**Hand-over note: robotic TV camera pedestal for curved track**

I visited a broadcaster that is automating its news studios. It wants a camera robot that runs on rails round the presenter's desk, raises the camera, and pans and tilts it, with nobody on the studio floor. We would build about 100 a year for broadcasters.

**Payload:** 30 kg in all: HD camera, servo zoom lens, viewfinder, 17-inch prompter, and whatever mounts and balances them. The camera plate takes a 3/8-16 UNC screw.

**Track:** a curve of 2.7 m radius at its centre line, with at least 1.8 m of travel. Their hand-pushed dollies must also run on it, which fixes 360 mm between rail centres and 32 mm round rail heads. They'll add curved and straight lengths later.

**Movement**
- Track 2 m/s, lift 150 mm/s, pan and tilt 90°/s.
- Lens no higher than 1.5 m at its lowest, with at least 750 mm of lift.
- Pan 150° either way. Tilt 20° down and 30° up with the prompter on.
- Stored shots repeat within 0.05°. It knows its position at power-up without a homing run.

**Studio:** indoors, on a level floor, near open microphones. One 230 V supply, 1,000 W. Network control, studio sync, and cables that don't limit the moves.

**Safety:** emergency stops on the robot and at a distance. The camera must not sink when power fails, and the robot must not leave the track if it reaches the end at full speed.

**Mass:** 160 kg at most with payload and the first track. Two people install it, so no assembly may exceed 50 kg.

We are a small precision machine shop for studio equipment. We have no casting tools and can't take on large moulds, and two fitters build each robot.

## Design

**What the lens height asks of the column**

Two numbers pull against each other: a lens at 1.5 m or lower, and 750 mm of lift. The head and camera put the lens 436 mm above the column's top, so the closed column must be short.

I try two tubes first. The moving tube's foot starts about 80 mm above the floor. After 750 mm of travel it must still reach two rows of guide rollers 149 mm apart. With the tube's mouth and the top plate above them, the lens is at about 1,505 mm before any running gap. That already misses. Three tubes share the travel, 435 mm to each moving stage. They give 870 mm, with the lens from 1,370 to 2,240 mm. I draw the column 100 mm above its lowest position.

Even three tubes can't stand on the deck. The column's base is 52 mm above the floor and the deck's top is at 195. Standing the base on the deck would add 143 mm and put the lens at 1,513. So the column passes through a hole in the deck and hangs from a foot plate and ring.

The tubes are 170, 150 and 130 mm across with 5 mm walls, in 6061-T6. Before slots they weigh about 13 kg. In steel they would weigh 39 kg, which would take my 145 kg estimate past 160.

**Lifting two stages with one motor**

There are only 52 mm under the column, so the lift motor stands beside it on the foot plate. It drives down through a jackshaft and a 3:1 toothed belt to a 16 × 5 ball screw, which raises the middle tube. A second screw for the inner tube would need a drive carried on a moving stage. Two 2.5 mm wire ropes over 60 mm sheaves do the job instead, and the inner tube moves twice as far as the nut.

- Force: 1.27 N m × 3 × 0.85 × 2π / 5 mm = 4,070 N at the nut, or about 2,000 N at the top. Payload, head and inner stage are about 60 kg, or 590 N.
- Speed: 150 mm/s at the top is 75 mm/s at the nut, 900 rpm at the screw and 2,700 rpm at the motor.
- Holding: a broken belt would disconnect the motor's brake, so the screw has its own, of 1.5 N m. With 150 N for the middle stage and no help from the 300 N gas strut, the load turns the screw with (2 × 590 + 150) × 5 mm / 2π = 1.06 N m.

The guides must also resist the pan drive's twist. Plain rollers on flat strips would not, so the rollers have 90° vee rims that run in ground grooves in hardened 420 stainless strips. Set screws press each roller in with 300 N. At the inner tube, six rollers × 300 N × 66 mm keep the rims seated up to 119 N m of pure twist, against the pan's peak of 110 N m. Sideways loads use part of the same preload, so the two together aren't shown to hold. They must be worked out at full height, and the preload raised or the pan's torque limited to suit.

**Staying on the curve, and gripping it**

Four rigid axles would scrub, because the track turns 5.6° between the dolly's middle and a near bogie. Each corner therefore has a two-wheel bogie on a kingpin. Its swivel of just under 6° from this curve also reaches straight track. Hollow treads follow the near rail. Flat treads float on the far rail and absorb gauge error. Flat treads can't steer, so a link from each near bogie turns the far one.

The treads are 95 Shore A polyurethane, for quiet running. A whole hollow tread would be undercut in its mould. I split each wheel at its middle, so each half tyre draws off along the axis. These small tyres are the only pieces that we have moulded.

Grip is the hard part. I estimate the raised robot's centre of gravity at 1.14 m above the rails, its mass at 125 kg, and the weight on the driven bogie at 250 N. Accelerating at 1 m/s² takes off 125 × 1.14 / 0.49 / 2 = 145 N. Running at 1.4 m/s on the curve takes off another 144 N. Nothing is left. A roller under the rail's head therefore pulls the driven wheels down. Its spring gives 317 N, and arms of 32 and 20 mm make that about 500 N. The remaining 461 N grips with about 370 N at a friction of 0.8, and 125 N is needed. The other three bogies have keeper rollers with 0.3 mm of play.

The 400 W motor drives through a 4:1 gearbox and 2:1 belts: 1.27 × 8 × 0.9 / 0.043 m = 213 N. At 2 m/s it turns at 3,550 rpm.

The rails are 6061 extrusions, rolled to the curve, with their feet on the floor. Pins and slotted links join the sections. At each end two dampers take 300 J, against ½ × 125 × 2² = 250 J without the drive's push.

**A head that repeats a shot**

Pan and tilt each have a drive of the same kind: a flat 220 W motor, a 2:1 belt and a hollow 100:1 strain-wave reducer with its own crossed-roller bearing. A worm gear would need its backlash adjusted as it wears. Torque is (0.7 × 2 − 0.8) × 100 × 0.7 = 42 N m. At 90°/s the motor turns at 3,000 rpm.

One upright carries the cradle. A fork would share the load but close off the camera's second side. The cost is 30 kg × 9.81 × 0.137 m = 40 N m at the tilt reducer's output face. The head has no brakes, so the payload must balance. Its plate slides 30 mm either way, and so does a 5.5 kg steel counterweight. A plunger locks the tilt while cameras are changed.

An 8 mm hardened pin in the upright runs in a groove in the cradle's arm and stops the tilt at both ends. The drive's peak of 110 N m presses on it with 110 / 0.055 = 2,000 N. That acts 5 mm out from the upright and bends the pin with 200 MPa, which it bears easily. A blow at full speed is harder: its energy, with the rotor's through 200:1, must be worked out and then tested.

**Making 100 a year without big tools**

Most plates, blocks and housings are milled from 6061, and round pieces are turned. Boxes and the prompter hood are cut and folded from 5052 sheet. The hood's sides are bonded on, because a one-piece blank would strike the press brake's ram. Small guards and brackets with awkward shapes are sintered in PA12. Motors, reducers, screw, bearings, belts, dampers and electronics modules are bought. One control board design serves both dolly and head.

**Cables and stopping**

Six trailing cables are clipped to a post and plug into the dolly. A sleeved bundle hangs in folds beside the column and parts at a coupler in the inner tube. Three 7 mm cables side by side take 21 mm, and pass the pan reducer in a 23 mm tube. A loop below it takes the twist.

Draw-wire encoders give absolute track and lift positions. Pegs on the ties lead the track's wire round the curve. Pan and tilt use multiturn absolute encoders.

Two buttons, a track limit switch and a remote stop, which plugs into the dolly, open the safety relay. The drives brake, and 1.5 s later power drops and the brakes close.

**Assembly and service**

The keepers reach under the rail heads, so the finished dolly rolls on from the end of the track. Then the grip roller's spring is loaded and the dampers go on. The column is bolted to the deck, followed by head, cradle and payload. The electrical boxes unscrew from above, and the pan belt is reached through a lid.

**Check against the brief**

The model that follows still lacks changes to the four keepers, the end dampers or limit circuit, the guide rollers and the remote stop. They are asked for below, and hold up the release.

- Payload, 30 kg: the lift has the force for it. The tilt bearing and the column's stiffness are to be tested with it.
- Lens height and lift: met, 1,370 mm at the lower stop and 870 mm between stops. The limit switches leave 1,380 mm and 850 mm in normal use.
- Track: met, 43° or 2.03 m of travel on the given radius, gauge and rail head. Further sections go in at the joint between the first two, because the outer ends are tapped for the dampers' plates. The limit magnet near that joint must then move to the new end, and the draw wire reaches 10 m. Straight lengths and curves in this direction, no tighter than this one, will do, but the bogies don't swivel far enough for a curve the other way.
- Track speed: 2 m/s on straight track, but **missed on this curve**. There 2²/2.7 = 1.48 m/s² almost reaches the estimated tipping limit of 1.55, so the controller holds it to 1.4 m/s. With the lift down the limit is 9.81 × 0.18 / (1.14 − 60 × 0.87 / 125) = 2.4 m/s², so the controller sets the speed by height and allows 2 m/s there. At 1 m/s² it takes 2 m to reach that speed and another 2 m to stop, which the first track doesn't have. Whether 1.4 m/s will do with the camera up is a question for the buyer.
- Lift, pan and tilt speeds: met, 150 mm/s and 90°/s.
- Pan and tilt range: met, ±176°, 23° down and 32° up. The tilt's fixed stops lie between the 20° and 30° asked for and the 27° and 35° at which the prompter still clears the head, with the balance plate in mid-slot. Without them a drive fault could swing the prompter into the head and break its glass. If the plate is slid back, the monitor must go forward on its rods to clear the upright.
- Position at power-up: met. Repeatability of 0.05°: **missed** on paper, because the guide rollers' side room lets the two stages twist by 0.04 / 66 + 0.04 / 76 = 0.0011 rad, or 0.065°, unseen by the pan's encoder. Their inner rings must be shimmed or clamped sideways before the test. Noise: to be tested.
- Supply: the four axes at full speed take 810 W and the three brakes 34 W, or about 940 W from the mains at 90% efficiency, before control boards and sensors. That is close to 1,000 W, so it is to be measured. At its 21 A limit the supply would briefly draw more than 1,000 W. The controller holds back the drives to keep the total below 1,000 × 0.9 / 48 = 18.7 A, because a supply at its limit would also starve the brakes and the safety relay. Axes that start together may then accelerate more slowly. The camera and prompter have their own feeds in the trailing cables, outside these figures. The buyer must say whether the 1,000 W has to cover them.
- Network, sync and camera screw: met, by Ethernet and BNC couplers on the deck and a 3/8-16 UNC screw up through the balance plate.
- Cables: the sleeve is 1,220 mm long, and the top of the lift takes 1,070 mm. The pan's twist and the drag of the trailing cables are to be tested.
- Emergency stops: met on the robot, by two buttons. At a distance, only the plug and cable are in the model yet, and the rest must be added. The remote one is to be the same button as on the dolly, with two opening contacts, in a bought box at the far end of its cable. It is packed with the robot and screwed up at the operator's place.
- Holding the camera up: met by calculation for the lift, 1.5 N m at the screw's brake against 1.06 N m. The tilt has no brake, so whether a tilted camera nods when power fails is to be tested; if it does, the tilt needs one.
- Track ends: the dampers take the robot's own 250 J, but a drive that still pushes with its peak of 22 N m adds 22 / 0.043 × 0.15 = 77 J. That makes 327 J against 300 J, which is **missed**: the dampers must be larger, or the limit switch must cut the track drive before they are touched. Stopping in 150 mm takes about 1,670 N on average, far below a raised robot's centre of gravity. Whether the rollers under the rails then hold it down is to be tested; the driven bogie's roller gives way against its spring above about 500 N. The dampers push 1.10 m below that centre, so each rear bogie lifts with (1,670 × 1.10 − 125 × 9.81 × 0.245) / 0.49 / 2 = 1,570 N, and this is **missed**. The driven bogie must also get a fixed keeper roller, and all four keepers must be worked out before the test, for the dampers' peak force, which is above that average.
- Mass: estimated at 145 kg, about 30 kg of it track, so the 125 kg taken for the robot above is on the high side. The dolly and the column are the heaviest assemblies, at 30 to 40 kg each. All are to be weighed.

These weak spots remain:

- At full height the lens is 1,565 mm above the upper of two roller rows only 149 mm apart, so small give there shows in the picture. It must be worked out against the 0.05°.
- The guide rollers have 0.04 mm of side room in their milled pockets, which need gauging until that room is closed.
- Balance adjusts along the lens but not in height.
- The belt guard clears the wire pegs by 2 mm, so the track must lie flat.
- The lift belt and rope adjusters are reached from below, with the dolly off the track.

design.py (build123d, millimetres) builds the pieces and their assembly, and ends with product, the parts list, where each made piece names the folder of its shop programs. Part 1 of 5:

FILE: design.py
"""Rail-guided studio camera robot: curved track, dolly, three-stage lift, pan-tilt head, camera and prompter."""

import functools
import math

from build123d import *


# Track. Angles are measured at the centre of the curve, from the dolly toward +x.
GAUGE, TRACK_R = 360, 2700
NEAR_R, FAR_R = TRACK_R - GAUGE / 2, TRACK_R + GAUGE / 2
RAIL_TOP, RAIL_HEAD, RAIL_NECK, RAIL_FOOT, RAIL_FOOT_H = 52, 32, 10, 30, 18
RAIL_UNDERCUT, RAIL_BORE, RAIL_BORE_Z, COUPLER_D, COUPLER_L, RAIL_EARTH_AT = 38, 8.2, 43, 8, 40, 25.5
JOINT_AT, LONG_ARC, SHORT_ARC, TIE_INSET, LONG_TIES = -18, 54, 15, 1.4, 6
TIE_W, TIE_H, TIE_L, TIE_BOLT, TIE_BOLT_Z = 50, 20, GAUGE - RAIL_FOOT - 0.12, 17, 9
TIE_SLOT, TIE_HOLE = (36, 62), 12
LINK_Y, LINK_T, LINK_PITCH, LINK_SLOT, LINK_BARREL = 95, 4, 127, 10, (32, 95, 9)
END_PLATE_T, END_PLATE_HALF, END_BOLTS = 12, 28, {8: 10, 10: RAIL_BORE_Z}  # thread and height
DAMPER_D, DAMPER_L, DAMPER_STROKE, DAMPER_HEAD, DAMPER_NUT = 33, 215, 150, 15, (41, 8)
DAMPER_OUT = {NEAR_R: 20, FAR_R: 80}  # from the rail's end, so that a near and a far wheel arrive together
TRAVEL, FINAL_LIMITS, MAGNET, MAGNET_Z = (-20, 23), (-20.75, 23.75), (10, 3), 28
PEG_Y, PEG_D, PEG_H, WIRE_Z = -21, 16, 11, 26  # they lead the track's draw wire round the curve

# Bogies and wheels
AXLE_Z, WHEEL_X, KINGPIN_X = 95, 70, 245
ROLLING_R, FLATTENED = AXLE_Z - RAIL_TOP, 0.3  # the robot's weight presses the treads in
WHEEL_D, TREAD_D, WHEEL_HALF, SPLIT, HUB_D, GROOVE_R = 100, 2 * (ROLLING_R + FLATTENED), 20, 0.3, 76, 17
CHEEK_Y, CHEEK_T, CHEEK_TOP, CHEEK_R, AXLE_SEAT = 23, 8, 166, 20, 3
BLOCK_W, BLOCK_TOP, BLOCK_BOLT_Z, DRIVE_BOLT_Z, DRIVE_BOLT_X = 44, 172, 135, 158, 14
HUB_FLARE = (89, 8, 18)  # diameter, from, to
CASE_R, CASE_DEPTH, BELT_COVER_T = 40, 23, 1.5
KEEPER, KEEPER_Y, KEEPER_GAP, KEEPER_TAB = (16, 11), 20, 0.3, 7.5  # KR16 rollers under the rails' heads
KEEPER_SHANK, KEEPER_THREAD = 8, 8  # a KR16 stud is plain at its root, and threaded M6 at its end
SWITCH_X = 20  # the track's limit switch stands beside a keeper, and faces the magnets in the rail's web
PINCH_ARM, PINCH_SPRING_Z, PINCH_LEVER_W, PINCH_BOLTS, PINCH_SLACK = 20, 62, 24, [(-10, -11), (10, -11)], 4
PIVOT_D, PIVOT_SUNK, PIVOT_BOSS = 8, 10, 14  # the pinch lever's shoulder screw stands so deep in a bored seat, with its thread in a boss behind
PINCH_SPRING, PINCH_SEAT, PINCH_PLUG = (3, 18, 6, 42, 34), 16, (20, 14)  # wire, outside, coils, free and fitted length
STEER_ARM, STEER_PIN, STEER_W, STEER_T = 60, 5, 12, 4
AXLE_D, KINGPIN_D, KINGPIN_HEAD_Z, CAP_H = 12, 15, 146, 16
BEARING_FLANGE = (30.5, 1.5)  # of the kingpins' F6902
SWIVEL_PIN, SWIVEL_PIN_AT, SWIVEL_ROOM, RING_PRESS = (5, 16), (24, 50), 10, 0.02
WHEEL_PULLEY_PCD, GEARBOX_PCD, GEARBOX_PILOT = 46, 52, 40
BEARINGS = {"608": (8, 22, 7, 12.5), "688": (8, 16, 5, 10.6), "6001": (12, 28, 8, 17.1), "6902": (15, 28, 7, 19.2)}  # bore, outside, width, inner ring

# Toothed belts: pitch, teeth of the small and of the large pulley, belt length
TRACK_BELT, LIFT_BELT, HEAD_BELT = (5, 20, 40, 305), (5, 20, 60, 490), (3, 28, 56, 339)
BELT_W, BELT_BACK, TRACK_BELT_Z = 9, 0.34, (25, 34.5)
IDLER_FLANGES, IDLER_SLOT, IDLER_WASHER, LIFT_IDLER_TRAVEL, LIFT_IDLER_ALONG = (13, 4), 7, (5.3, 15, 2), 8, 80
TRACK_SLACK, TRACK_IDLER_SET, TRACK_IDLER_TRAVEL = 1, 6, 10  # each track belt goes on 1 slack; its own idler takes that up 6 along a slot that is good for 2.7

# Parallel keys to DIN 6885 on the 12 mm shafts: length, and middle from the shaft's end
KEY_W, KEYSEAT, PINION_KEY, JACK_KEY, SCREW_KEY = 4, 2.5, (16, 18), (10, 6.5), (12, 8)
MOTOR_KEY, MOTOR_KEY_SLOT = (5, 20, 2), 24  # on the 14 mm motor shafts: width, length, proud

# Deck and what it carries
DECK_Z, DECK_T, DECK_X, DECK_NEAR, DECK_FAR = 175, 20, 292, -186, 186
DECK_TOP = DECK_Z + DECK_T
BOX_W, BOX_D, BOX_H, BOX_Z, BOX_Y, BOX_T, LID_T = 160, 130, 46.5, 69.5, 175, 1.5, 4
BOX_PILLARS = [(x, y) for x in (-68, 68) for y in (0, 53)]
BOX_PLUGS, BOX_LAMPS = [(x, -53) for x in (-62, -42, -22)], [(x, -53) for x in (-2, 12, 26)]
BOX_GLANDS, POWER_GLANDS = [(48, -50)] + [(x, 42) for x in range(-50, 51, 25)] + [(x, 12) for x in (-48, -26, -4)], [(22, 12), (48, 12)]
BOX_UNITS, BOX_BOARD, EARTH_AT, FUSE_AT, FUSE_HOLES, FUSE_WAYS = [(-31, 37), (31, 37)], (0, -24), (64, -36), (-62, -28), [(0, -9), (0, 9)], (-5.5, 5.5)
SUPPLY_AT, SUPPLY_HOLES = (-205, 0), [(x, y) for x in (-75, 75) for y in (-68, 68)]
UNIT_HOLES, RESISTOR_AT, RESISTOR_HOLES = [(-22, -16), (22, 16)], (255, 72), [(0, -42), (0, 42)]
STOP_BUTTONS, PANEL_T, DECK_EARTH = [(-240, 105), (70, 170)], 4, (-165, 112)
CLIP_SIZES, CLIP_T, POST_CLIP_Z, COVER_CLIP = [(17, 6), (26, 4)], 1.6, 105, (-12, 222)  # bore and screw, on the post and on the rear cover
DECK_GLANDS, POST_AT, POST_H = [(195, 0), (205, 110)], (150, 168), 175
DECK_COUPLERS, COUPLER_OUT = [(180, 60), (180, 30)], 34
FEED_X, FEED_T, FEED_SCREWS, FEED_COUPLERS = 117, 4, [(-21, 0), (21, 0)], [(14, 25), (-14, 25)]  # the connector plate on the deck's far edge
NOSE_Y, NOSE_W, NOSE_SLOPE, NOSE_L, NOSE_TAB, NOSE_T = 10, 130, 45, 135, 72, 3
REEL_AT, REEL_HOLES = (258, NOSE_Y), [(x, y) for x in (-22, 22) for y in (-52, 52)]
REEL_OUTLET, WIRE_HEADING, WIRE_PULLEY_R, LEG_Y, LEG_T, LEG_BOLTS, LEG_WASHER = (67, -20, 34), -15, 20, -10, 12, (-70, -52), (8.4, 16, 1.6)

# Column, raised 100 from its lowest
STROKE, LOWERED = 870, 100
STAGE, STAGE_DOWN = STROKE / 2, LOWERED / 2
OUTER_D, MIDDLE_D, INNER_D, WALL, TUBE_FIT = 170, 150, 130, 5, 0.1
SHOULDER, SKIM = 1, 0.5  # turned off a side of the drawn tubes, for the seats at their lower and upper ends
OUTER_Z, MIDDLE_Z, INNER_Z = (64, 722), (128, 868), (241, 1022)
OUTER_LINES, MIDDLE_LINES = (60, 180, 300), (0, 120, 240)  # where each tube has its rollers
OUTER_ROLLERS, MIDDLE_ROLLERS = (526, 675), (651, 801)
RADIALS = range(30, 360, 60)
OUTER_CAP, MIDDLE_CAP = (68, 60), (56, 47)  # outside, screw circle
CAP_FLANGE, CAP_DOME, ROLLER_PIN = 4, 17, (8, 24)
ROLLER_R, ROLLER_W, ROLLER_TIP = 11, 11, 0.4  # the rim is a 90 degree vee with a flat tip
ROLLER_SET, ROLLER_SETTERS = 0.6, [(-9, 0), (9, 0)]  # two set screws press each roller on its strip, and move it so far either way
STRIP_W, STRIP_T, STRIP_PROUD = 20, 3.8, 2
STRIP_VEE, STRIP_RELIEF = 1.6, (1, 0.3)  # the groove's depth; width and depth of the relief at its root
ROLLER_OUT = STRIP_PROUD - STRIP_VEE + ROLLER_R + ROLLER_TIP - (OUTER_D - MIDDLE_D) / 2
MIDDLE_STRIP, INNER_STRIP = (131, 828), (244, 990)
COVER_Z, COVER_SEAT, COVER_OUT, COVER_W, COVER_BODY, SLOT_W, COVER_FLANGE = 468, 75.5, 99, 78, 64, 58, 10
COVER_SCREWS = [(x, 18 + 24 * k) for x in (-35.5, 35.5) for k in range(10)]
HANDLE_Z, HANDLE_PITCH, HANDLE_H = 585, 150, 38
WIPER_H, WIPER_ARC, WIPER_SCREW, WIPER_PLAY, WIPER_SUNK = 12, 28, 20, 0.5, 0.8
FOOT_T, RING_D, RING_H, RING_PCD = 12, 204, 36, 188
FOOT_TOP, RING_Z = DECK_TOP + FOOT_T, DECK_TOP - RING_H
FOOT_BOLTS = [(115, -112), (-115, -112), (132, 20), (-115, 110), (20, 130), (-172, 50)]
FOOT_DOWELS = [(36, -120), (-60, 118)]
LIFT_MOTOR_AT, LIFT_MOTOR_PCD, LIFT_MOTOR_PILOT = (100, 100), 90, 70
GAUGE_AT, GAUGE_HOLES, GAUGE_H, WIRE_AT = (-138, -42), [(x, y) for x in (-22, 22) for y in (-46, 46)], 122, (-130, -20)
STRUT_R, STRUT_EYE_Z, STRUT_BODY = 106, 864, (268, 834)
COLLAR_D, COLLAR_Z, COLLAR_SCREWS = 168, (852, 879), [a + b for a in OUTER_LINES for b in (-15, 15)]
TOP_Z, NECK_D, NECK_BORE, NECK_PCD = (1002, 1034), 124, 84, 104
CABLE_PORT, LIMIT_ANGLE, LIMIT_GAP, OVERRUN = (165, 978), 153, 1, 5
LIMIT_Z = (MIDDLE_Z[0] - STAGE_DOWN + OVERRUN, MIDDLE_Z[0] - STAGE_DOWN + STAGE - OVERRUN)  # they see the middle tube's lower end: 850 of lift between them

# Inside the column
BASE_Z, BASE_SPIGOT, BASE_TOP, THRUST = 52, 76, 82, (12, 42, 25)
RETAINER_T, RETAINER_PCD, BASE_PAD_H, PAD_H, DISC_T = 4, 53, 30, 15, 14
BRAKE_D, BRAKE_H, BRAKE_FLATS, BRAKE_LEAD = 66, 14, 14, (58, 235)
NUT_PLATE_Z = BASE_TOP + BASE_PAD_H + STAGE_DOWN
NUT_PCD, NUT_D, NUT_FLANGE, NUT_L, LEAD = 38, 28, 10, 42, 5
SCREW_TOP = NUT_PLATE_Z - STAGE_DOWN - NUT_FLANGE + NUT_L + STAGE
MAST_Z, MAST_SEAT, MAST_D, MASTS = INNER_Z[0] - LOWERED + DISC_T + STAGE, 3, 16, [(-42, 0), (42, 0)]
SHEAVE_R, SHEAVE_Y, SHEAVE_UP, SHEAVE_HEAD_T, SHEAVE_HEAD_H, ROPE_GUARD_SCREWS = 30, 28, 80, 36, 102, [(0, -9), (0, 9)]
FIXED_ENDS, MOVING_ENDS = [(-SHEAVE_R, SHEAVE_Y), (SHEAVE_R, -SHEAVE_Y)], [(SHEAVE_R, SHEAVE_Y), (-SHEAVE_R, -SHEAVE_Y)]
PADS, LIFT_PULLEY_Z, GUARD_H = [(0, -46), (0, 46)], 38, 19
SCREW_END, END_WASHER, END_RECESS = LIFT_PULLEY_Z + 3.5, (20, 4), 3
ROPE_NUT_Z, ADJUSTER_Z, ADJUSTER_L, ROPE_END_H = 72, 62, 25, 32
GUARD_SCREWS = [(-42, 42), (42, -42), (62, 108), (108, 62)]

# Head. Both joints are measured from the reducer's output face, the motor toward -x.
PAN_ANGLE, PAN_Z, TILT_Z, TILT_X = -9.5, 1078, 1400, -137
HEAD_END, HEAD_NOSE, HEAD_HALF, HEAD_CHAMFER, HEAD_TOP, HEAD_WALL = -215, 75, 72, 42, 1160, 8
WALL_Z, SEAT_Z, MOTOR_Z, PULLEY_Z, ROOF_Z = 4, 18, 38, 42, 74
OUTPUT_D, OUTPUT_PCD, REDUCER_PILOT, REDUCER_D, REDUCER_PCD, REDUCER_H, PILOT_H = 77, 62, 90, 110, 100, 22, 2
MOTOR_PCD, MOTOR_PLATE_T, MOTOR_FEET = 40, 3, [(x, y) for x in (-28, 28) for y in (-42, 42)]
MOTOR_D, CABLE_TUBE, TUBE_FLANGE, BRIDGE_Z, BRIDGE_LEGS = 80, (23, 27, 58), (40, 2), (57, 59.5, 68), [(-62, -34), (-62, 34)]
PAN_END, PAN_PIN, PAN_PIN_AT, PAN_GROOVE, NECK_GAP = 176, (5, 16), (55, 22.5), 6, 0.5
TILT_STOPS, TILT_PIN, TILT_PIN_AT, TILT_GROOVE = (-23, 32), (8, 18), (55, 195), (9, 7)  # down and up; the pin stands in the upright, and its groove, so wide and deep, is in the cradle's arm
NECK_STEPS, NECK_SCREW, TILT_LOCK, LOCK_STROKE = (3, 38), (-54, 8), (38, -48), 8
SIDE_THREADS = {4: [(-192, 54), (-171, 54), (-181, 32), (-2, 48)], 8: [(-140, 48)]}
HEAD_SCREWS = [(x, s * (HEAD_HALF - 4)) for x in (-200, -125, -50, 25) for s in (-1, 1)] + [(HEAD_NOSE - 4, 0), (HEAD_END + 4, 0)]
HEAD_LID_END, HEAD_LID_T, HEAD_LID_SCREWS = -139, 3, [(x, s * (HEAD_HALF - 10.5)) for x in (-120, -50, 20) for s in (-1, 1)] + [(HEAD_NOSE - 10.5, 0)]
HEAD_DRIVES, SOCKET_BOX_AT, SOCKET_EARS = [(-176, -30), (-176, 30)], (-128, 0), [(-36, 0), (36, 0)]
UPRIGHT_R, UPRIGHT_WALL, UPRIGHT_SOLE, UPRIGHT_L = 64, 8, 16, TILT_Z - HEAD_TOP
UPRIGHT_BOLTS, UPRIGHT_DOWELS, UPRIGHT_PORT = [(x, y) for x in (-161, -197) for y in (-40, 40)], [(-179, -40), (-179, 40)], (-184, 0)
LID_SCREWS = [(x, s * (UPRIGHT_R - 4)) for x in (-210, -140, -70, 0) for s in (-1, 1)] + [(UPRIGHT_R - 4, 0)]
BOARD, BOARD_HOLES, BOARD_LIFT, HEAD_BOARD_X = (100, 64, 1.6), [(x, y) for x in (-45, 45) for y in (-27, 27)], 6, -183

BOARD_PLUGS = {"supply": (-45, 12), "drives": (45, 8), "encoders": (45, -15), "lift brake": (-37, 27), "track brake": (-27, 27), "lamps": (-8, 27), "head": (6, 27), "limits": (-18, -27),
               "stop": (-3, -27), "lens": (10, -27), "sync": (28, -27), "network": (30, -9)}

# Cradle and payload, measured from the point where the pan and tilt axes cross; the lens looks toward -y
ARM_T, SHELF_Z, SHELF_T, SHELF_HALF, SHELF_END = 18, -128, 22, 60, 85
ARM_X = TILT_X - PILOT_H + ARM_T
SHELF_BOLTS, SHELF_DOWELS, SHELF_SLOTS = (-48, -16, 16, 48), (-32, 32), [(-28, 0), (28, 0)]
PLATE_W, PLATE_Y, PLATE_Z = 100, (-94, 305), (-109, -84)
RISER_AT, PILLARS, WEDGE_Z, WEDGE_Y, CAMERA_BOLTS = (0, 64), [(-33, 176), (33, 176)], (-38, -13), (40, 312), [(0, 92), (0, 280)]
WEIGHT_Y, WEIGHT_L, WEIGHT_W, WEIGHT_Z, WEIGHT_SCREW = 247, 116, 124, (-152, -80), (-48, -116)
CABLE_TIE_AT = (62, 215, -204)
LENS_Z, FINDER_AT, FINDER_TURN, FINDER_HOLES = 70, (0, 280, 187), -35, [(-20, -20), (20, -20)]
BRACKET_T, BRACKET_HALF, BRACKET_TOP, BRACKET_BOLTS = 24, 78, -10, (-30, 30)
ROD_X, ROD_Z, ROD_D, ROD_END, ROD_SEAT, CLAMP_Y, CLAMP_HOLES = 126, -166, 16, -432, 12, (-296, -182), (-16, -30)
POST_W, POST_Z, KNOB_Z, POST_DOWEL_Z, POST_SLIDE, POST_SCREWS = 24, (-72, 120), -24, -46, 8, (34, 100)
MONITOR_W, MONITOR_Y, MONITOR_Z = 366, (-463, -152), (-146, -84)
BACK_Y, BACK_T, BACK_TOP = -134, 2, 258
HOOD_BROW, HOOD_REAR, HOOD_FLOOR, HOOD_CHIN, HOOD_T = (225, -520, 313), (137, BACK_Y - BACK_T - 0.5, 232), -53, -423, 1.5
HOOD_SCREWS, LUG_X, LUG_Y, SILL_SCREWS = (-12, 90, 190), (-165, -70, 70, 165), -500, (-40, 40)
GLASS_TOP, GLASS_FOOT, GLASS_T = (212, -485, 285), (130, -156, -44), 3  # half width, y, z
GLAZING = (1.2, 2, 8)  # wall, floor and lap of the rubber channel

# ISO screws: pitch, clearance hole, counterbore, socket head, button head and its height, key, nut and its height
PITCH = {3: 0.5, 4: 0.7, 5: 0.8, 6: 1, 8: 1.25, 10: 1.5, 12: 1.75}
CLEAR = {3: 3.4, 4: 4.5, 5: 5.5, 6: 6.6, 8: 9, 10: 11}
COUNTERBORE = {3: 6.5, 4: 8, 5: 10, 6: 11, 8: 15}
SOCKET_HEAD = {3: 5.5, 4: 7, 5: 8.5, 6: 10, 8: 13, 10: 16}
BUTTON_HEAD = {3: (5.7, 1.65), 4: (7.6, 2.2), 5: (9.5, 2.75), 6: (10.5, 3.3), 8: (14, 4.4)}
KEY = {3: 2.5, 4: 3, 5: 4, 6: 5, 8: 6, 10: 8}
NUT = {4: (7, 3.2), 6: (10, 5.2), 8: (13, 6.8)}
UNC = (9.525, 25.4 / 16)  # 3/8-16 UNC camera thread

BLACK, SATIN, ORANGE, PLASTIC = "#25272c paint", "#303239 paint", "#d2521e plastic", "#222327 plastic"
ANODISED, SATIN_ANODISED = "#25272c anodised", "#303239 anodised"
ALU, SHEET_ALU, PROFILE_ALU, STAINLESS = "aluminium 6061-T6", "aluminium 5052-H32", "aluminium 6063-T6", "stainless steel 303"
CUT, ORIGIN = Mode.SUBTRACT, ((0, 0),)
LOW = (Align.CENTER, Align.CENTER, Align.MIN)


# ---------------------------------------------------------------- features

_threads = []


def piece(**facts):
    """Builds a piece once, and keeps its material or catalogue name and its threads with it."""
    def wrap(make):
        @functools.cache
        @functools.wraps(make)
        def built(*sizes):
            first = len(_threads)
            shape = make(*sizes)
            shape.facts = {**facts, **getattr(shape, "facts", {})}
            shape.threads = _threads[first:]
            del _threads[first:]
            return shape
        return built
    return wrap


def made(material=ALU, finish=ANODISED):
    return piece(material=material, finish=finish)


def bought(name=None, finish="steel", **facts):
    return piece(bought=name, finish=finish, **facts)


def named(shape, name, **facts):
    shape.facts = {"bought": name, **facts}
    return shape


def sin(a):
    return math.sin(math.radians(a))


def cos(a):
    return math.cos(math.radians(a))


def polar(r, a, at=(0, 0)):
    return at[0] + r * cos(a), at[1] + r * sin(a)


def ring(d, count, start=0, at=(0, 0)):
    return [polar(d / 2, start + 360 * k / count, at) for k in range(count)]


def shifted(points, *origins):
    return [(x + u, y + v) for u, v in origins for x, y in points]


def top(z):
    return Plane.XY.offset(z)


def under(z):
    """Looks down, and keeps x and y: see spots()."""
    return Plane((0, 0, z), (1, 0, 0), (0, 0, -1))


def facing(at, way):
    return Plane(at, z_dir=way)


def radial(r, a, z=0):
    """On a tube's wall: x round the tube, y up, z outward."""
    return Plane((*polar(r, a), z), (-sin(a), cos(a), 0), (cos(a), sin(a), 0))


def spots(face, points=ORIGIN):
    """Places on a face, or on each of several faces, with z out of the metal."""
    faces = face if isinstance(face, list) else [face]
    return [f.location * Pos(x, -y if f.z_dir.Z < -0.999 else y) for f in faces for x, y in points]


def outline(points, plane=Plane.XY):
    """A polygon; a third number rounds that corner."""
    with BuildSketch() as shape:
        Polygon(*[p[:2] for p in points], align=None)
        for x, y, r in (p for p in points if len(p) == 3):
            fillet(shape.vertices().sort_by_distance((x, y, 0))[0], r)
    face = shape.sketch.face()
    return plane * (face if face.normal_at().Z > 0 else -face)


def hull(circles, plane=Plane.XY):
    """The band round circles (x, y, r), given anticlockwise; one with a negative radius presses on it from outside."""
    ways = [math.degrees(math.atan2(b[1] - a[1], b[0] - a[0]) - math.acos((a[2] - b[2]) / math.dist(a[:2], b[:2]))) for a, b in zip(circles, circles[1:] + circles[:1])]
    edges = []
    for k, (here, there) in enumerate(zip(circles, circles[1:] + circles[:1])):
        start, sweep = ways[k - 1], (ways[k] - ways[k - 1]) % 360 - 360 * (here[2] < 0)
        edges.append(Edge.make_three_point_arc(*(polar(here[2], start + sweep * t, here) for t in (0, 0.5, 1))))
        edges.append(Edge.make_line(polar(here[2], ways[k], here), polar(there[2], ways[k], there)))
    return plane * Face(Wire(edges))


def rectangle(x, y, r=0, plane=Plane.XY):
    return outline([(u, v, r) if r else (u, v) for u, v in ((x[0], y[0]), (x[1], y[0]), (x[1], y[1]), (x[0], y[1]))], plane)


def both(half):
    return -half, half


def block(x, y, z, r=0, mode=Mode.ADD):
    extrude(rectangle(x, y, r, top(z[0])), z[1] - z[0], mode=mode)


def boss(d, z, points=ORIGIN, plane=Plane.XY, mode=Mode.ADD):
    with Locations(*spots(plane.offset(z[0]), points)):
        Cylinder(d / 2, z[1] - z[0], align=LOW, mode=mode)


def spin(profile, mode=Mode.ADD):
    """Revolves (radius, z) corners about z."""
    revolve(outline(profile, Plane.XZ), Axis.Z, mode=mode)


def stepped(steps, z=0, edge=0.5):
    """The profile of a shaft of (diameter, length) steps, with every outer edge chamfered."""
    points = [(0, z)]
    for k, (d, length) in enumerate(steps):
        before, after = (steps[j][0] if 0 <= j < len(steps) else 0 for j in (k - 1, k + 1))
        points += [(d / 2 - edge, z), (d / 2, z + edge)] if d - before > 2 * edge + 0.2 else [(d / 2, z)]
        z += length
        points += [(d / 2, z - edge), (d / 2 - edge, z)] if d - after > 2 * edge + 0.2 else [(d / 2, z)]
    return points + [(0, z)]


def length_of(steps):
    return sum(length for _, length in steps)


def sink(face, points, profile):
    """Cuts a round hollow of (radius, depth) corners into a face at each point."""
    tool = Solid.revolve(outline([(0, 0), *((r, -depth) for r, depth in profile), (0, -profile[-1][1])], Plane.XZ), 360, Axis.Z)
    add([place * tool for place in spots(face, points)], mode=CUT)


def hole(face, points, d, depth):
    sink(face, points, [(d / 2, 0), (d / 2, depth)])


def seat(face, points, d, depth, lead=0.5):
    """A bore that fits, with its lead-in."""
    sink(face, points, [(d / 2 + lead, 0), (d / 2, lead), (d / 2, depth)])


def counterbored(face, points, m, depth, head=None):
    sink(face, points, [(COUNTERBORE[m] / 2, 0), (COUNTERBORE[m] / 2, head or m), (CLEAR[m] / 2, head or m), (CLEAR[m] / 2, depth)])


def countersunk(face, points, m, depth, sunk=0):
    sink(face, points, [(1.12 * m + sunk, 0), (CLEAR[m] / 2, 1.12 * m + sunk - CLEAR[m] / 2), (CLEAR[m] / 2, depth)])


def key_outline(width, length, plane=Plane.XY):
    return hull([(0, y, width / 2) for y in both((length - width) / 2)], plane)


def key_bed(key):
    """The floor of a keyseat in a 12 mm shaft that stands on z = 0."""
    return radial(6 - KEYSEAT, 0, key[1])


def keyseat(key):
    extrude(key_outline(KEY_W, key[0], key_bed(key)), KEY_W, mode=CUT)


def thread(place, m, length, pitch=None, male=False):
    _threads.append({"male": male, "d": m, "pitch": pitch or PITCH[m], "from": xyz(place), "to": xyz(place, (0, 0, -length))})


def tapped(face, points, m, depth, blind=True, pitch=None):
    """A tapped hole; a blind one is drilled three pitches deeper."""
    step = pitch or PITCH[m]
    core = (m - step) / 2
    sink(face, points, [(m / 2, 0), (m / 2, depth)] + [(core, depth), (core, depth + 3 * step)] * blind)
    for place in spots(face, points):
        thread(place, m, depth, step)


def stud(m, length, pitch=None):
    """A threaded shank from the origin down."""
    boss(m, (-length, 0))
    thread(Location(), m, length, pitch, male=True)


def hexagon(across, z, mode=Mode.ADD):
    extrude(outline(ring(across / cos(30), 6), top(z[0])), z[1] - z[0], mode=mode)


def xyz(place, point=(0, 0, 0)):
    return [round(v, 3) for v in (place * Pos(*point)).position]


def way(place, direction=(0, 0, 1)):
    return [round(v, 6) for v in (place * Pos(*direction)).position - place.position]


def flange_plane(a, b, angle, t):
    """The outer face of a flange that is bent up, at a radius of one thickness, on the left of the line from a to b."""
    along = (Vector(b) - Vector(a)).normalized()
    out, up = Vector(0, 0, 1).cross(along), Vector(0, 0, 1)
    return Plane(Vector(a) + out * 2 * t * sin(angle) + up * 2 * t * (1 - cos(angle)), along, up * cos(angle) - out * sin(angle))


def fold(t, base, flanges):
    """Sheet of thickness t: a base on z = 0, and flanges (a, b, angle, face), each face drawn on its own flange plane."""
    with BuildPart() as sheet:
        extrude(base, t)
        for a, b, angle, face in flanges:
            edge = Face(Wire.make_polygon([(*a, 0), (*b, 0), (*b, t), (*a, t)]))
            revolve(edge, Axis((*a, 2 * t), Vector(b) - Vector(a)), angle)
            extrude(flange_plane(a, b, angle, t) * face, t)
    part = sheet.part
    part.blank = (t, base, flanges)
    return part


def pierced(face, *holes):
    """A flat face less holes, given as (diameter, points)."""
    with BuildSketch() as shape:
        add(face)
        for d, points in holes:
            with Locations(*points):
                Circle(d / 2, mode=CUT)
    return shape.sketch.face()


def pulley_r(pitch, teeth):
    """Over the tooth tips of an HTD pulley."""
    return pitch * teeth / (2 * math.pi) - {3: 0.38, 5: 0.57}[pitch]


def centres(pitch, small, large, length):
    """The centre distance that a stock belt gives."""
    free = length - pitch * (small + large) / 2
    return (free + math.sqrt(free ** 2 - 2 * (pitch * (large - small) / math.pi) ** 2)) / 4


def idler_place(belt, span, pressed):
    """Of an idler on the middle of a belt's span, with the large pulley at the origin and the small one along +x; and the way that the span faces."""
    big, little = pulley_r(belt[0], belt[2]), pulley_r(*belt[:2])
    lean = math.degrees(math.acos((big - little) / span))
    return polar((big + little) / 2 + BELT_BACK * belt[0] + BEARINGS["608"][1] / 2 - pressed, lean, (span / 2, 0)), lean


def belt_back(pitch, small, large, length):
    """The angle between a belt's line of centres and the way its span faces, and how far out from the large pulley's axis an idler's own axis lies when it touches that span."""
    big, little = pulley_r(pitch, large), pulley_r(pitch, small)
    return math.degrees(math.acos((big - little) / centres(pitch, small, large, length))), big + BELT_BACK * pitch + BEARINGS["608"][1] / 2


def on_track(angle, radius=TRACK_R):
    """x along the rails, y away from the centre of the curve."""
    return Pos(0, -TRACK_R) * Rot(0, 0, -angle) * Pos(0, radius)


def bogie_place(radius, x):
    chord = math.sqrt(radius ** 2 - WHEEL_X ** 2)
    return on_track(math.degrees(math.asin(x / chord)), chord)


def side(y, z=0, x=0):
    """A face that looks along y, away from the middle; its own y points up."""
    return Plane((x, y, z), (-1, 0, 0) if y > 0 else (1, 0, 0), (0, math.copysign(1, y), 0))


BOGIES = [bogie_place(r, x) for r, x in ((NEAR_R, KINGPIN_X), (NEAR_R, -KINGPIN_X), (FAR_R, KINGPIN_X), (FAR_R, -KINGPIN_X))]  # the first is driven
BLOCKS = BOGIES[:2] + [b * Rot(0, 0, 180) for b in BOGIES[2:]]  # each has its swivel pin toward the middle of the track
KINGPINS = [(b.position.X, b.position.Y) for b in BOGIES]
TRACK_CENTRES = centres(*TRACK_BELT[:3], TRACK_BELT[3] - TRACK_SLACK)
PINION_Z = AXLE_Z + math.sqrt(TRACK_CENTRES ** 2 - WHEEL_X ** 2)
AXLES = [(-WHEEL_X, AXLE_Z), (WHEEL_X, AXLE_Z)]
BELT_ANGLE = math.degrees(math.atan2(PINION_Z - AXLE_Z, WHEEL_X))
(TRACK_IDLER, TRACK_LEAN), (LIFT_LEAN, LIFT_OUT) = idler_place(TRACK_BELT, TRACK_CENTRES, TRACK_IDLER_SET), belt_back(*LIFT_BELT)
TRACK_SPANS = [Pos(-WHEEL_X, 0) * Rot(0, 0, BELT_ANGLE) * Rot(180, 0, 0), Pos(WHEEL_X, 0) * Rot(0, 0, 180 - BELT_ANGLE)]  # in the belt case, each idler under its belt
WIRE_LEG = Pos(REEL_AT[0] + REEL_OUTLET[0], REEL_AT[1] + REEL_OUTLET[1]) * Rot(0, 0, WIRE_HEADING)
LIFT_IDLER = polar(LIFT_IDLER_ALONG, 135 - LIFT_LEAN, polar(LIFT_OUT, 45 - LIFT_LEAN))
STEER_PINS = [xyz(b, (-math.copysign(STEER_ARM, x), -math.copysign(CHEEK_Y + CHEEK_T / 2, y), AXLE_Z - CHEEK_R)) for b, (x, y) in zip(BOGIES, KINGPINS)]
MOTOR_AT = (-centres(*HEAD_BELT), 0)
BOXES = [Pos(0, -BOX_Y, BOX_Z), Pos(-30, BOX_Y, BOX_Z) * Rot(0, 0, 180)]


# ---------------------------------------------------------------- track

def rail_section():
    with BuildSketch() as section:
        with Locations((0, RAIL_TOP - RAIL_HEAD / 2)):
            Circle(RAIL_HEAD / 2)
        add(rectangle(both(RAIL_HEAD), (0, RAIL_UNDERCUT)), mode=CUT)  # the bogies' keeper rollers run under the head
        half = [(RAIL_FOOT / 2, 0), (RAIL_FOOT / 2, RAIL_FOOT_H - 3), (RAIL_NECK / 2, RAIL_FOOT_H), (RAIL_NECK / 2, RAIL_UNDERCUT)]
        add(outline(half + [(-x, z) for x, z in reversed(half)]))
        with Locations((0, RAIL_BORE_Z)):
            Circle(RAIL_BORE / 2, mode=CUT)
    return section.sketch.face()


def tie_angles(arc):
    count = LONG_TIES if arc == LONG_ARC else 2
    return [TIE_INSET + (arc - 2 * TIE_INSET) * k / (count - 1) for k in range(count)]


def along_rail(radius, angle):
    return Pos(0, -radius) * Rot(0, 0, -angle) * Pos(0, radius)


RAIL_EARTH = Plane(along_rail(FAR_R, RAIL_EARTH_AT) * side(RAIL_FOOT / 2, TIE_BOLT_Z).location)
MAGNET_SEATS = [Plane(along_rail(FAR_R, limit + math.degrees(math.asin(KINGPIN_X / FAR_R) + SWITCH_X / FAR_R) - JOINT_AT) * side(-RAIL_NECK / 2, MAGNET_Z).location) for limit in FINAL_LIMITS]


@made()
def make_rail(radius, arc):
    """Starts at its origin along +x and curves toward -y."""
    with BuildPart() as rail:
        revolve(Plane.YZ * rail_section(), Axis((0, -radius, 0), (0, 0, -1)), arc)
        hole([Plane(along_rail(radius, a) * side(RAIL_FOOT / 2 + 1, TIE_BOLT_Z).location) for a in tie_angles(arc)], [(x, 0) for x in both(TIE_BOLT)], CLEAR[6], RAIL_FOOT + 2)
        for m, z in END_BOLTS.items():
            tapped(rail_end(radius, arc), [(0, z)], m, 22)
        if (radius, arc) == (FAR_R, LONG_ARC):
            tapped(RAIL_EARTH, ORIGIN, 4, 10)
            hole([face.offset(1) for face in MAGNET_SEATS], ORIGIN, MAGNET[0] + 0.1, MAGNET[1] + 1)
    return rail.part


def rail_end(radius, arc):
    """The end of a rail that takes a buffer."""
    return Plane(along_rail(radius, arc) * Plane.YZ.location) if arc == LONG_ARC else Plane((0, 0, 0), (0, -1, 0), (-1, 0, 0))


@made()
def make_tie():
    with BuildPart() as tie:
        block(both(TIE_W / 2), both(TIE_L / 2), (0, TIE_H))
        tapped([side(y, TIE_BOLT_Z) for y in both(TIE_L / 2)], [(x, 0) for x in both(TIE_BOLT)], 6, 18)
        tapped(top(TIE_H), [(0, y) for y in both(LINK_Y)], 8, TIE_H, blind=False)
        for hand in (-1, 1):  # for the floor's screws
            extrude(hull([(0, hand * y, CLEAR[8] / 2) for y in TIE_SLOT]), TIE_H, mode=CUT)
        hole(top(TIE_H), ORIGIN, TIE_HOLE, TIE_H)
        tapped(top(TIE_H), [(0, PEG_Y)], 4, 10)
    return tie.part


@made("stainless steel 304", "stainless steel")
def make_track_link():
    with BuildSketch() as link:
        add(rectangle((0, LINK_PITCH), both(5)))
        add(hull([(x, 0, LINK_BARREL[2]) for x in LINK_BARREL[:2]]))
        Circle(13)
        with Locations((LINK_PITCH + LINK_SLOT / 2, 0)):
            SlotCenterToCenter(LINK_SLOT, 26)
            SlotCenterToCenter(LINK_SLOT, CLEAR[8], mode=CUT)
        Circle(CLEAR[8] / 2, mode=CUT)
    return fold(LINK_T, link.sketch.face(), [])


@made(STAINLESS, "stainless steel")
def make_coupler():
    with BuildPart() as coupler:
        spin(stepped([(COUPLER_D, COUPLER_L)], -COUPLER_L / 2, 1))
    return coupler.part


@made(SHEET_ALU, BLACK)
def make_buffer_plate():
    """A damper's 1 kN bends it with 50 MPa, and pulls on the upper screw with 2.2 kN."""
    height = AXLE_Z + END_PLATE_HALF
    face = outline([(-END_PLATE_HALF, 0), (END_PLATE_HALF, 0), (END_PLATE_HALF, height, 20), (-END_PLATE_HALF, height, 20)])
    face = pierced(face, (DAMPER_D + 1, [(0, AXLE_Z)]))
    with BuildPart() as plate:
        extrude(face, END_PLATE_T)
        for m, z in END_BOLTS.items():
            hole(top(END_PLATE_T), [(0, z)], CLEAR[m], END_PLATE_T)
    part = plate.part
    part.blank = (END_PLATE_T, face, [])
    return part


@made("acetal (POM)", PLASTIC)
def make_wire_peg():
    """The wire lays itself under the rim as the dolly draws away, and lifts off as it comes back."""
    r, rim, bore, sunk = PEG_D / 2, PEG_D / 2 + 3, CLEAR[4] / 2, 1.12 * 4
    with BuildPart() as peg:
        spin([(bore, 0), (r, 0), (r, PEG_H - 4), (rim, PEG_H - 1), (rim, PEG_H), (sunk, PEG_H), (bore, PEG_H - sunk + bore)])
    return peg.part


# ---------------------------------------------------------------- bogies

def flare():
    """Under a hollow tread the hub widens, so that the tyre shows as a thin rim."""
    return [(HUB_D / 2, HUB_FLARE[1]), (HUB_FLARE[0] / 2, HUB_FLARE[2])]


@made()
def make_hub(hollow=False, driven=None):
    """Half a wheel, from the split outward; two 6001 bearings. The pulley's screws clamp a driven wheel's "front" half to its "back" half, so that both pull."""
    seat_d, width = BEARINGS["6001"][1] - RING_PRESS, BEARINGS["6001"][2]
    split, rim = 0 if driven else SPLIT, (HUB_FLARE[0] if hollow else HUB_D) / 2
    floor, nose = WHEEL_HALF - 2 * width, WHEEL_HALF + 3 * (driven == "front")
    pilot = [(17, WHEEL_HALF), (17, nose - 0.5), (16.5, nose)] * (driven == "front")
    with BuildPart() as hub:
        spin([(11.5, split), (HUB_D / 2 - 0.5, split), (HUB_D / 2, split + 0.5), *flare() * hollow, (rim, WHEEL_HALF - 0.5), (rim - 0.5, WHEEL_HALF), *pilot,
              (seat_d / 2 + 0.5, nose), (seat_d / 2, nose - 0.5), (seat_d / 2, floor), (11.5, floor)])
        if driven == "front":
            hole(top(WHEEL_HALF), ring(WHEEL_PULLEY_PCD, 4), CLEAR[4], WHEEL_HALF)
        if driven == "back":
            tapped(under(0), ring(WHEEL_PULLEY_PCD, 4), 4, 11)
    return hub.part


def tyre_section(hollow):
    bore, root, rim = HUB_D / 2, TREAD_D / 2, WHEEL_D / 2
    if not hollow:
        return outline([(bore, SPLIT + 0.5), (root, SPLIT + 0.5, 0.5), (root, WHEEL_HALF - 0.5, 2), (bore, WHEEL_HALF - 0.5)], Plane.XZ)
    with BuildSketch(Plane.XZ) as section:
        add(outline([(bore, SPLIT + 0.5), (rim, SPLIT + 0.5), (rim, WHEEL_HALF - 0.5, 1.5), (HUB_FLARE[0] / 2, WHEEL_HALF - 0.5), *reversed(flare())]))
        with Locations((root + GROOVE_R, 0)):
            Circle(GROOVE_R, mode=CUT)
        fillet(section.vertices().sort_by_distance((root, 0, SPLIT))[0], 0.5)
    return section.sketch.face()


@made("TPU", ORANGE)
def make_tyre(hollow):
    """Polyurethane of 95 Shore A, moulded onto the primed hub. Hollow treads follow the near rail; flat ones float on the far rail."""
    with BuildPart() as tyre:
        revolve(tyre_section(hollow), Axis.Z)
    return tyre.part


def axle_ends(driven):
    return -CHEEK_Y - AXLE_SEAT, CHEEK_Y + AXLE_SEAT + CASE_DEPTH * driven


@made(STAINLESS, "stainless steel")
def make_axle(driven=False):
    first, last = axle_ends(driven)
    collar = WHEEL_HALF - 2 * BEARINGS["6001"][2]
    with BuildPart() as axle:
        spin(stepped([(AXLE_D, -collar - first), (16, 2 * collar), (AXLE_D, last - collar)], first))
        tapped([under(first), top(last)], ORIGIN, 6, 13)
    return axle.part


WHEEL_SPACER, PULLEY_SPACER = (AXLE_D + 0.1, 16, CHEEK_Y - WHEEL_HALF), (AXLE_D + 0.1, 16, CHEEK_Y + CASE_DEPTH - WHEEL_HALF)
STRUT_SPACER, STOP_WASHER = (6.1, 16, STRUT_R - 5 - COLLAR_D / 2), (CLEAR[8], 24, 4)
KINGPIN_SPACER = (KINGPIN_D + 0.1, 19, DECK_T - 2 * BEARINGS["6902"][2])


@made(STAINLESS, "stainless steel")
def make_spacer(bore, outside, length):
    with BuildPart() as spacer:
        spin([(bore / 2, 0), (outside / 2 - 0.3, 0), (outside / 2, 0.3), (outside / 2, length - 0.3), (outside / 2 - 0.3, length), (bore / 2, length)])
    return spacer.part


AXLE_SPOTS = [(x, 0) for x in both(WHEEL_X)]
PINION = (0, PINION_Z - AXLE_Z)
DRIVE_BOLTS = [(x, DRIVE_BOLT_Z - AXLE_Z) for x in both(DRIVE_BOLT_X)]
PINCH_AT = (0, RAIL_UNDERCUT - KEEPER[0] / 2 - AXLE_Z)
KEEPER_AT, SWITCH_AT = ((x, PINCH_AT[1] - KEEPER_GAP) for x in (0, SWITCH_X))
KEEPER_SPACER = (6.1, 13, CHEEK_Y - KEEPER_Y)
PINCH_PIVOT, PINCH_SPRING_Y, LEVER_Z = (PINCH_ARM, PINCH_AT[1]), PINCH_SPRING_Z - AXLE_Z, KEEPER_Y - CHEEK_Y
PINCH_FACE, PINCH_BACK = LEVER_Z + PINCH_LEVER_W + 0.5, 32
PINCH_PLUG_FACE = Plane((PINCH_SEAT - PINCH_SPRING[4] - PINCH_PLUG[1], PINCH_SPRING_Y, LEVER_Z + PINCH_LEVER_W / 2 + 2), (0, 1, 0), (-1, 0, 0))


def cheek_outline(end_r):
    crown = CHEEK_TOP - AXLE_Z - 8
    return hull([(-WHEEL_X, 0, end_r), (WHEEL_X, 0, end_r), (16, crown, 8), (-16, crown, 8)])


@made()
def make_cheek(inner=False, motor=False):
    """A bogie's side plate, the wheels under z = 0. The one toward the middle of the track takes the steering link, and a keeper or the pinch roller."""
    with BuildPart() as cheek:
        extrude(cheek_outline(CHEEK_R), CHEEK_T)
        if inner and not motor:
            foot, end = KEEPER_AT[1] - KEEPER_TAB, SWITCH_X + KEEPER_TAB
            tab = [(-24, -CHEEK_R + 2), (-KEEPER_TAB, foot, 6), (end, foot, 6), (end, -CHEEK_R + 2)]
            extrude(outline(tab), CHEEK_T)
            fillet([edge for edge in cheek.edges().filter_by(Axis.Z) if abs(edge.center().Y + CHEEK_R) < 0.01 and abs(edge.center().X) < 30], 10)
            seat(under(0), [KEEPER_AT], 6.02, CHEEK_T, 0.3)
            tapped(top(CHEEK_T), [SWITCH_AT], 8, CHEEK_T, blind=False, pitch=1)
        seat(under(0), AXLE_SPOTS, AXLE_D + 0.04, AXLE_SEAT)
        hole(top(CHEEK_T), AXLE_SPOTS, CLEAR[6], CHEEK_T)
        if inner:
            tapped(Plane((0, -CHEEK_R, CHEEK_T / 2), (1, 0, 0), (0, -1, 0)), [(x, 0) for x in both(STEER_ARM)], 4, 8)
        if motor:
            tapped(top(CHEEK_T), PINCH_BOLTS, 6, CHEEK_T, blind=False)
            hole(top(CHEEK_T), DRIVE_BOLTS, CLEAR[5], CHEEK_T)
            seat(top(CHEEK_T), [PINION], GEARBOX_PILOT + 0.04, CHEEK_T)
            countersunk(under(0), ring(GEARBOX_PCD, 4, 45, PINION), 4, CHEEK_T)
        else:
            hole(top(CHEEK_T), [(0, BLOCK_BOLT_Z - AXLE_Z)], CLEAR[6], CHEEK_T)
    return cheek.part


@made()
def make_pinch_bracket():
    """Hangs on the motor cheek, and is drawn in its frame: a pad for the screws, the lever's pivot, and a lug for the spring's plug."""
    left, roof, pad = PINCH_PLUG_FACE.origin.X, PINCH_BOLTS[0][1] + 7.5, -CHEEK_R - 0.5
    right, lug, sole, floor = PINCH_ARM + 12, left + PINCH_PLUG[1] + 4, PINCH_SPRING_Y - 13, PINCH_PIVOT[1] - KEEPER_TAB
    with BuildPart() as bracket:
        extrude(outline([(left, sole), (0, sole, 9), (PINCH_ARM - 9, floor, 6), (right, floor, 6), (right, roof, 4), (left, roof, 4)], top(PINCH_FACE)), PINCH_BACK - PINCH_FACE)
        extrude(outline([(left, sole), (lug, sole), (lug, pad, 5.5), (right, pad), (right, roof, 4), (left, roof, 4)], top(CHEEK_T)), PINCH_FACE - CHEEK_T)
        block((left, lug), (sole, pad), (LEVER_Z + 1, CHEEK_T))
        boss(PIVOT_BOSS, (PINCH_BACK, PINCH_BACK + PIVOT_SUNK), [PINCH_PIVOT])
        hole(top(PINCH_BACK), PINCH_BOLTS, CLEAR[6], PINCH_BACK - CHEEK_T)
        seat(under(PINCH_FACE), [PINCH_PIVOT], PIVOT_D, PIVOT_SUNK, 0.3)
        tapped(under(PINCH_FACE + PIVOT_SUNK), [PINCH_PIVOT], 6, PINCH_BACK - PINCH_FACE, blind=False)
        tapped(PINCH_PLUG_FACE, ORIGIN, PINCH_PLUG[0], lug - left + 5.5, blind=False, pitch=1.5)
    return bracket.part


@made()
def make_pinch_lever():
    """A bell crank: the spring's 317 N on an arm of 32 lift the roller, on an arm of 20, against the rail's head with 500 N."""
    (x, y), r, face, crown = PINCH_PIVOT, KEEPER_TAB, PINCH_SEAT - 2, PINCH_SPRING_Y + 11
    shank = KEEPER_SHANK + 1
    with BuildPart() as lever:
        extrude(outline([(-r, y - r, 6), (x + r, y - r, 6), (x + r, crown, 3), (face, crown, 1), (face, y + r, 6.5), (-r, y + r, 6)], top(LEVER_Z)), PINCH_LEVER_W)
        seat(under(LEVER_Z), [PINCH_PIVOT], PIVOT_D, PINCH_LEVER_W)
        seat(under(LEVER_Z), [PINCH_AT], 6.02, shank, 0.3)
        tapped(top(LEVER_Z + PINCH_LEVER_W), [PINCH_AT], 6, PINCH_LEVER_W - shank, blind=False)
        hole(Plane((face, *tuple(PINCH_PLUG_FACE.origin)[1:]), (0, 1, 0), (-1, 0, 0)), ORIGIN, PINCH_SPRING[1] + 0.5, PINCH_SEAT - face)
    return lever.part


@made("spring steel", "steel")
def make_pinch_spring():
    wire, outside, _, _, fitted = PINCH_SPRING
    with BuildPart() as spring:
        spin(list(zip((outside / 2 - wire, outside / 2, outside / 2, outside / 2 - wire), (0, 0, fitted, fitted))))
    return spring.part


@made("stainless steel 304", "stainless steel")
def make_steering_link():
    """Flat treads can't steer, so each near bogie turns the far one opposite: true on this curve, within half a degree on straight track."""
    eyes = [(0, 0), (round(math.dist(*STEER_PINS[::2]), 2), 0)]
    face = hull([(*eye, STEER_W / 2) for eye in eyes])
    with BuildPart() as link:
        extrude(face, STEER_T)
        seat(top(STEER_T), eyes, STEER_PIN, STEER_T, 0.3)
    part = link.part
    part.blank = (STEER_T, face, [])
    return part

@made(SHEET_ALU)
def make_belt_cover():
    """Shuts the belt case toward the wheels."""
    pinion, wheel = (2 * pulley_r(TRACK_BELT[0], teeth) for teeth in TRACK_BELT[1:3])
    return fold(BELT_COVER_T, pierced(cheek_outline(CASE_R), (round(wheel + 2), AXLE_SPOTS), (round(pinion + 7), [PINION]), (CLEAR[5], DRIVE_BOLTS)), [])


@made(STAINLESS, "stainless steel")
def make_idler_pin(flange):
    """Carries a 608 bearing that runs on a belt's back; it is pushed along a slot, and its screw clamps it there."""
    bore, _, width, _ = BEARINGS["608"]
    steps = [(12, flange), (bore - 0.03, width)]
    with BuildPart() as pin:
        spin(stepped(steps, 0, 0.3))
        tapped(under(0), ORIGIN, 5, min(length_of(steps), 11), blind=flange > 4)
    return pin.part


def idler_slot(at, angle, travel, z):
    extrude(hull([(*p, IDLER_SLOT / 2) for p in (at, polar(travel, angle, at))], top(z[0])), z[1] - z[0], mode=CUT)


@made()
def make_belt_case():
    """The driven bogie's outer plate; it covers both belts."""
    height = CASE_DEPTH + CHEEK_T
    _, seat_d, width, _ = BEARINGS["688"]
    with BuildPart() as case:
        extrude(top(BELT_COVER_T) * cheek_outline(CASE_R), height - BELT_COVER_T)
        extrude(hull([(-WHEEL_X, 0, CASE_R - 4), (WHEEL_X, 0, CASE_R - 4), (*PINION, 23)]), CASE_DEPTH, mode=CUT)
        for span in TRACK_SPANS:
            ends = [xyz(span, polar(TRACK_IDLER_SET - t, TRACK_LEAN, TRACK_IDLER))[:2] for t in (0, TRACK_IDLER_TRAVEL)]
            extrude(hull([(*p, IDLER_SLOT / 2) for p in ends], top(CASE_DEPTH)), CHEEK_T, mode=CUT)
        seat(under(CASE_DEPTH), AXLE_SPOTS, AXLE_D + 0.04, AXLE_SEAT)
        seat(under(CASE_DEPTH), [PINION], seat_d, width)
        hole(under(CASE_DEPTH), [PINION], 12, width + 1)
        hole(top(height), AXLE_SPOTS, CLEAR[6], CHEEK_T)
        hole(top(height), DRIVE_BOLTS, CLEAR[5], height - BELT_COVER_T)
    return case.part


@made()
def make_bogie_block(driven=False):
    """Its origin is the underside of the deck."""
    bottom = (KINGPIN_HEAD_Z - 3 if driven else BLOCK_BOLT_Z - 11) - DECK_Z
    with BuildPart() as body:
        block(both(BLOCK_W / 2), both(CHEEK_Y), (bottom, CHEEK_TOP - DECK_Z))
        block(both(BLOCK_W / 2), both(CHEEK_Y + CHEEK_T), (CHEEK_TOP - DECK_Z, BLOCK_TOP - DECK_Z), 3)
        boss(19, (BLOCK_TOP - DECK_Z, 0))
        hole(under(bottom), ORIGIN, 23, KINGPIN_HEAD_Z - DECK_Z - bottom)
        seat(under(KINGPIN_HEAD_Z - DECK_Z), ORIGIN, KINGPIN_D, DECK_Z - KINGPIN_HEAD_Z)
        seat(top(BLOCK_TOP - DECK_Z), [polar(*SWIVEL_PIN_AT)], SWIVEL_PIN[0], 9)
        if driven:
            tapped([side(y, AXLE_Z - DECK_Z) for y in both(CHEEK_Y)], DRIVE_BOLTS, 5, 13)
        else:
            tapped([side(y, BLOCK_BOLT_Z - DECK_Z) for y in both(CHEEK_Y)], ORIGIN, 6, 12.5, blind=False)
    return body.part


CAP_TOP = DECK_T + 0.5 + CAP_H


@made(STAINLESS, "stainless steel")
def make_kingpin():
    grip, journal, tip = DECK_Z - KINGPIN_HEAD_Z, DECK_T - 0.5, CAP_TOP + 12
    with BuildPart() as pin:
        spin(stepped([(22, 3), (KINGPIN_D + 0.03, grip), (KINGPIN_D, journal), (12, tip - journal)], -grip - 3, 1))
        thread(Pos(0, 0, tip), 12, 20, male=True)
    return pin.part


@made(STAINLESS, "chrome")
def make_pivot_cap():
    rim = CAP_TOP - CAP_H - DECK_T
    with BuildPart() as cap:
        spin([(6.1, 0), (9.5, 0), (9.5, rim), (16.5, rim), (17, rim + 0.5), (17, rim + CAP_H - 6), (12, rim + CAP_H), (6.1, rim + CAP_H)])
    return cap.part


SOCKET_D, SOCKET_DEPTH, SOCKET_SCREW = 14, 27, 12  # takes a 14 mm motor shaft
PINION_SHAFT, JACKSHAFT = [(8, 5), (12, 24), (24, 43)], [(12, OUTER_Z[0] - LIFT_PULLEY_Z), (15, 98), (24, 35)]


@made("steel C45", "blackened steel")
def make_socket_shaft(jack):
    """Lengthens a motor's shaft: the motor's key lies in the socket's slot, and a second key drives the pulley."""
    steps, key = (JACKSHAFT, JACK_KEY) if jack else (PINION_SHAFT, PINION_KEY)
    length = length_of(steps)
    with BuildPart() as shaft:
        spin(stepped(steps))
        seat(top(length), ORIGIN, SOCKET_D + 0.02, SOCKET_DEPTH)
        extrude(key_outline(MOTOR_KEY[0] + 0.03, 2 * MOTOR_KEY_SLOT, radial(6, 0, length)), 7, mode=CUT)
        keyseat(key)
        tapped(radial(12, 90, length - SOCKET_SCREW), ORIGIN, 5, 6, blind=False)
    return shaft.part


# ---------------------------------------------------------------- deck

SWIVEL_STOPS = [xyz(place, polar(*SWIVEL_PIN_AT))[:2] for place in BLOCKS]
FEED_EDGE = side(DECK_FAR + 8, DECK_T / 2, FEED_X)
BOX_HANGERS = [xyz(box, (*p, 0))[:2] for box in BOXES for p in BOX_PILLARS]


def base_outline(room=0):
    return hull([(0, 0, OUTER_D / 2 + room), (*LIFT_IDLER, 15.5 + room), (*LIFT_MOTOR_AT, 24 + room)])


@made()
def make_deck():
    with BuildPart() as deck:
        half = [(205, DECK_NEAR, 14), (226, DECK_NEAR - 30, 16), (262, DECK_NEAR - 30, 16), (DECK_X, -110, 30), (DECK_X, 110, 30), (262, FEED_EDGE.origin.Y, 18)]
        extrude(outline(half + [(-x, y, r) for x, y, r in reversed(half)]), DECK_T)
        seat(top(DECK_T), ORIGIN, RING_D + 0.2, DECK_T, 1)
        extrude(base_outline(3), DECK_T, mode=CUT)  # the column's base passes here
        hole(top(DECK_T), KINGPINS, BEARINGS["6902"][1] - RING_PRESS, DECK_T)  # one bore for both flanged bearings
        hole([under(0), top(DECK_T)], KINGPINS, BEARING_FLANGE[0] + 1.5, BEARING_FLANGE[1])
        hole(under(0), SWIVEL_STOPS, SWIVEL_ROOM, 7)  # each bogie's pin swings here, far enough for straight track
        tapped(top(DECK_T), FOOT_BOLTS, 8, DECK_T, blind=False)
        seat(top(DECK_T), FOOT_DOWELS, 8, DECK_T)
        tapped(top(DECK_T), shifted(REEL_HOLES, REEL_AT), 5, 13)
        tapped(top(DECK_T), DECK_GLANDS + DECK_COUPLERS, 16, DECK_T, blind=False, pitch=1.5)
        tapped(FEED_EDGE, FEED_SCREWS, 5, 12)
        hole(under(0), STOP_BUTTONS, 38, DECK_T - PANEL_T)
        hole(top(DECK_T), STOP_BUTTONS, 22.5, PANEL_T)
        hole(top(DECK_T), BOX_HANGERS, CLEAR[5], DECK_T)  # a box comes off from above, with the dolly on the rails
        tapped(under(0), [DECK_EARTH], 4, 10)
        tapped(under(0), [xyz(WIRE_LEG, (x, LEG_Y - LEG_T / 2, 0))[:2] for x in LEG_BOLTS], 5, 12)
        hole(top(DECK_T), [POST_AT], CLEAR[8], DECK_T)
        tapped(under(0), shifted(SUPPLY_HOLES, SUPPLY_AT) + shifted(RESISTOR_HOLES, RESISTOR_AT), 5, 12)
    return deck.part


@made(SHEET_ALU, BLACK)
def make_connector_plate():
    """The camera's and the prompter's trailing cables plug in here."""
    face = pierced(rectangle(both(29), (-8, 41), 5), (CLEAR[5], FEED_SCREWS))
    with BuildPart() as plate:
        extrude(face, FEED_T)
        tapped(top(FEED_T), FEED_COUPLERS, 20, FEED_T, blind=False, pitch=1)
    part = plate.part
    part.blank = (FEED_T, face, [])
    return part


BOX_STANDOFFS = shifted(BOARD_HOLES, BOX_BOARD)


@made(SHEET_ALU, BLACK)
def make_box_tray():
    x, y, high = BOX_W / 2 - 2 * BOX_T, BOX_D / 2 - 2 * BOX_T, BOX_H - 2 * BOX_T
    floor = pierced(rectangle(both(x), both(y)), (CLEAR[5], BOX_PILLARS), (4.2, BOX_STANDOFFS), (CLEAR[4], [EARTH_AT]), (CLEAR[3], shifted(UNIT_HOLES, *BOX_UNITS) + shifted(FUSE_HOLES, FUSE_AT)))
    edges = [((1 - x, y), (x - 1, y)), ((x - 1, -y), (1 - x, -y)), ((x, y - 1), (x, 1 - y)), ((-x, 1 - y), (-x, y - 1))]
    return fold(BOX_T, floor, [(a, b, 90, rectangle((0, math.dist(a, b)), (0, high))) for a, b in edges])
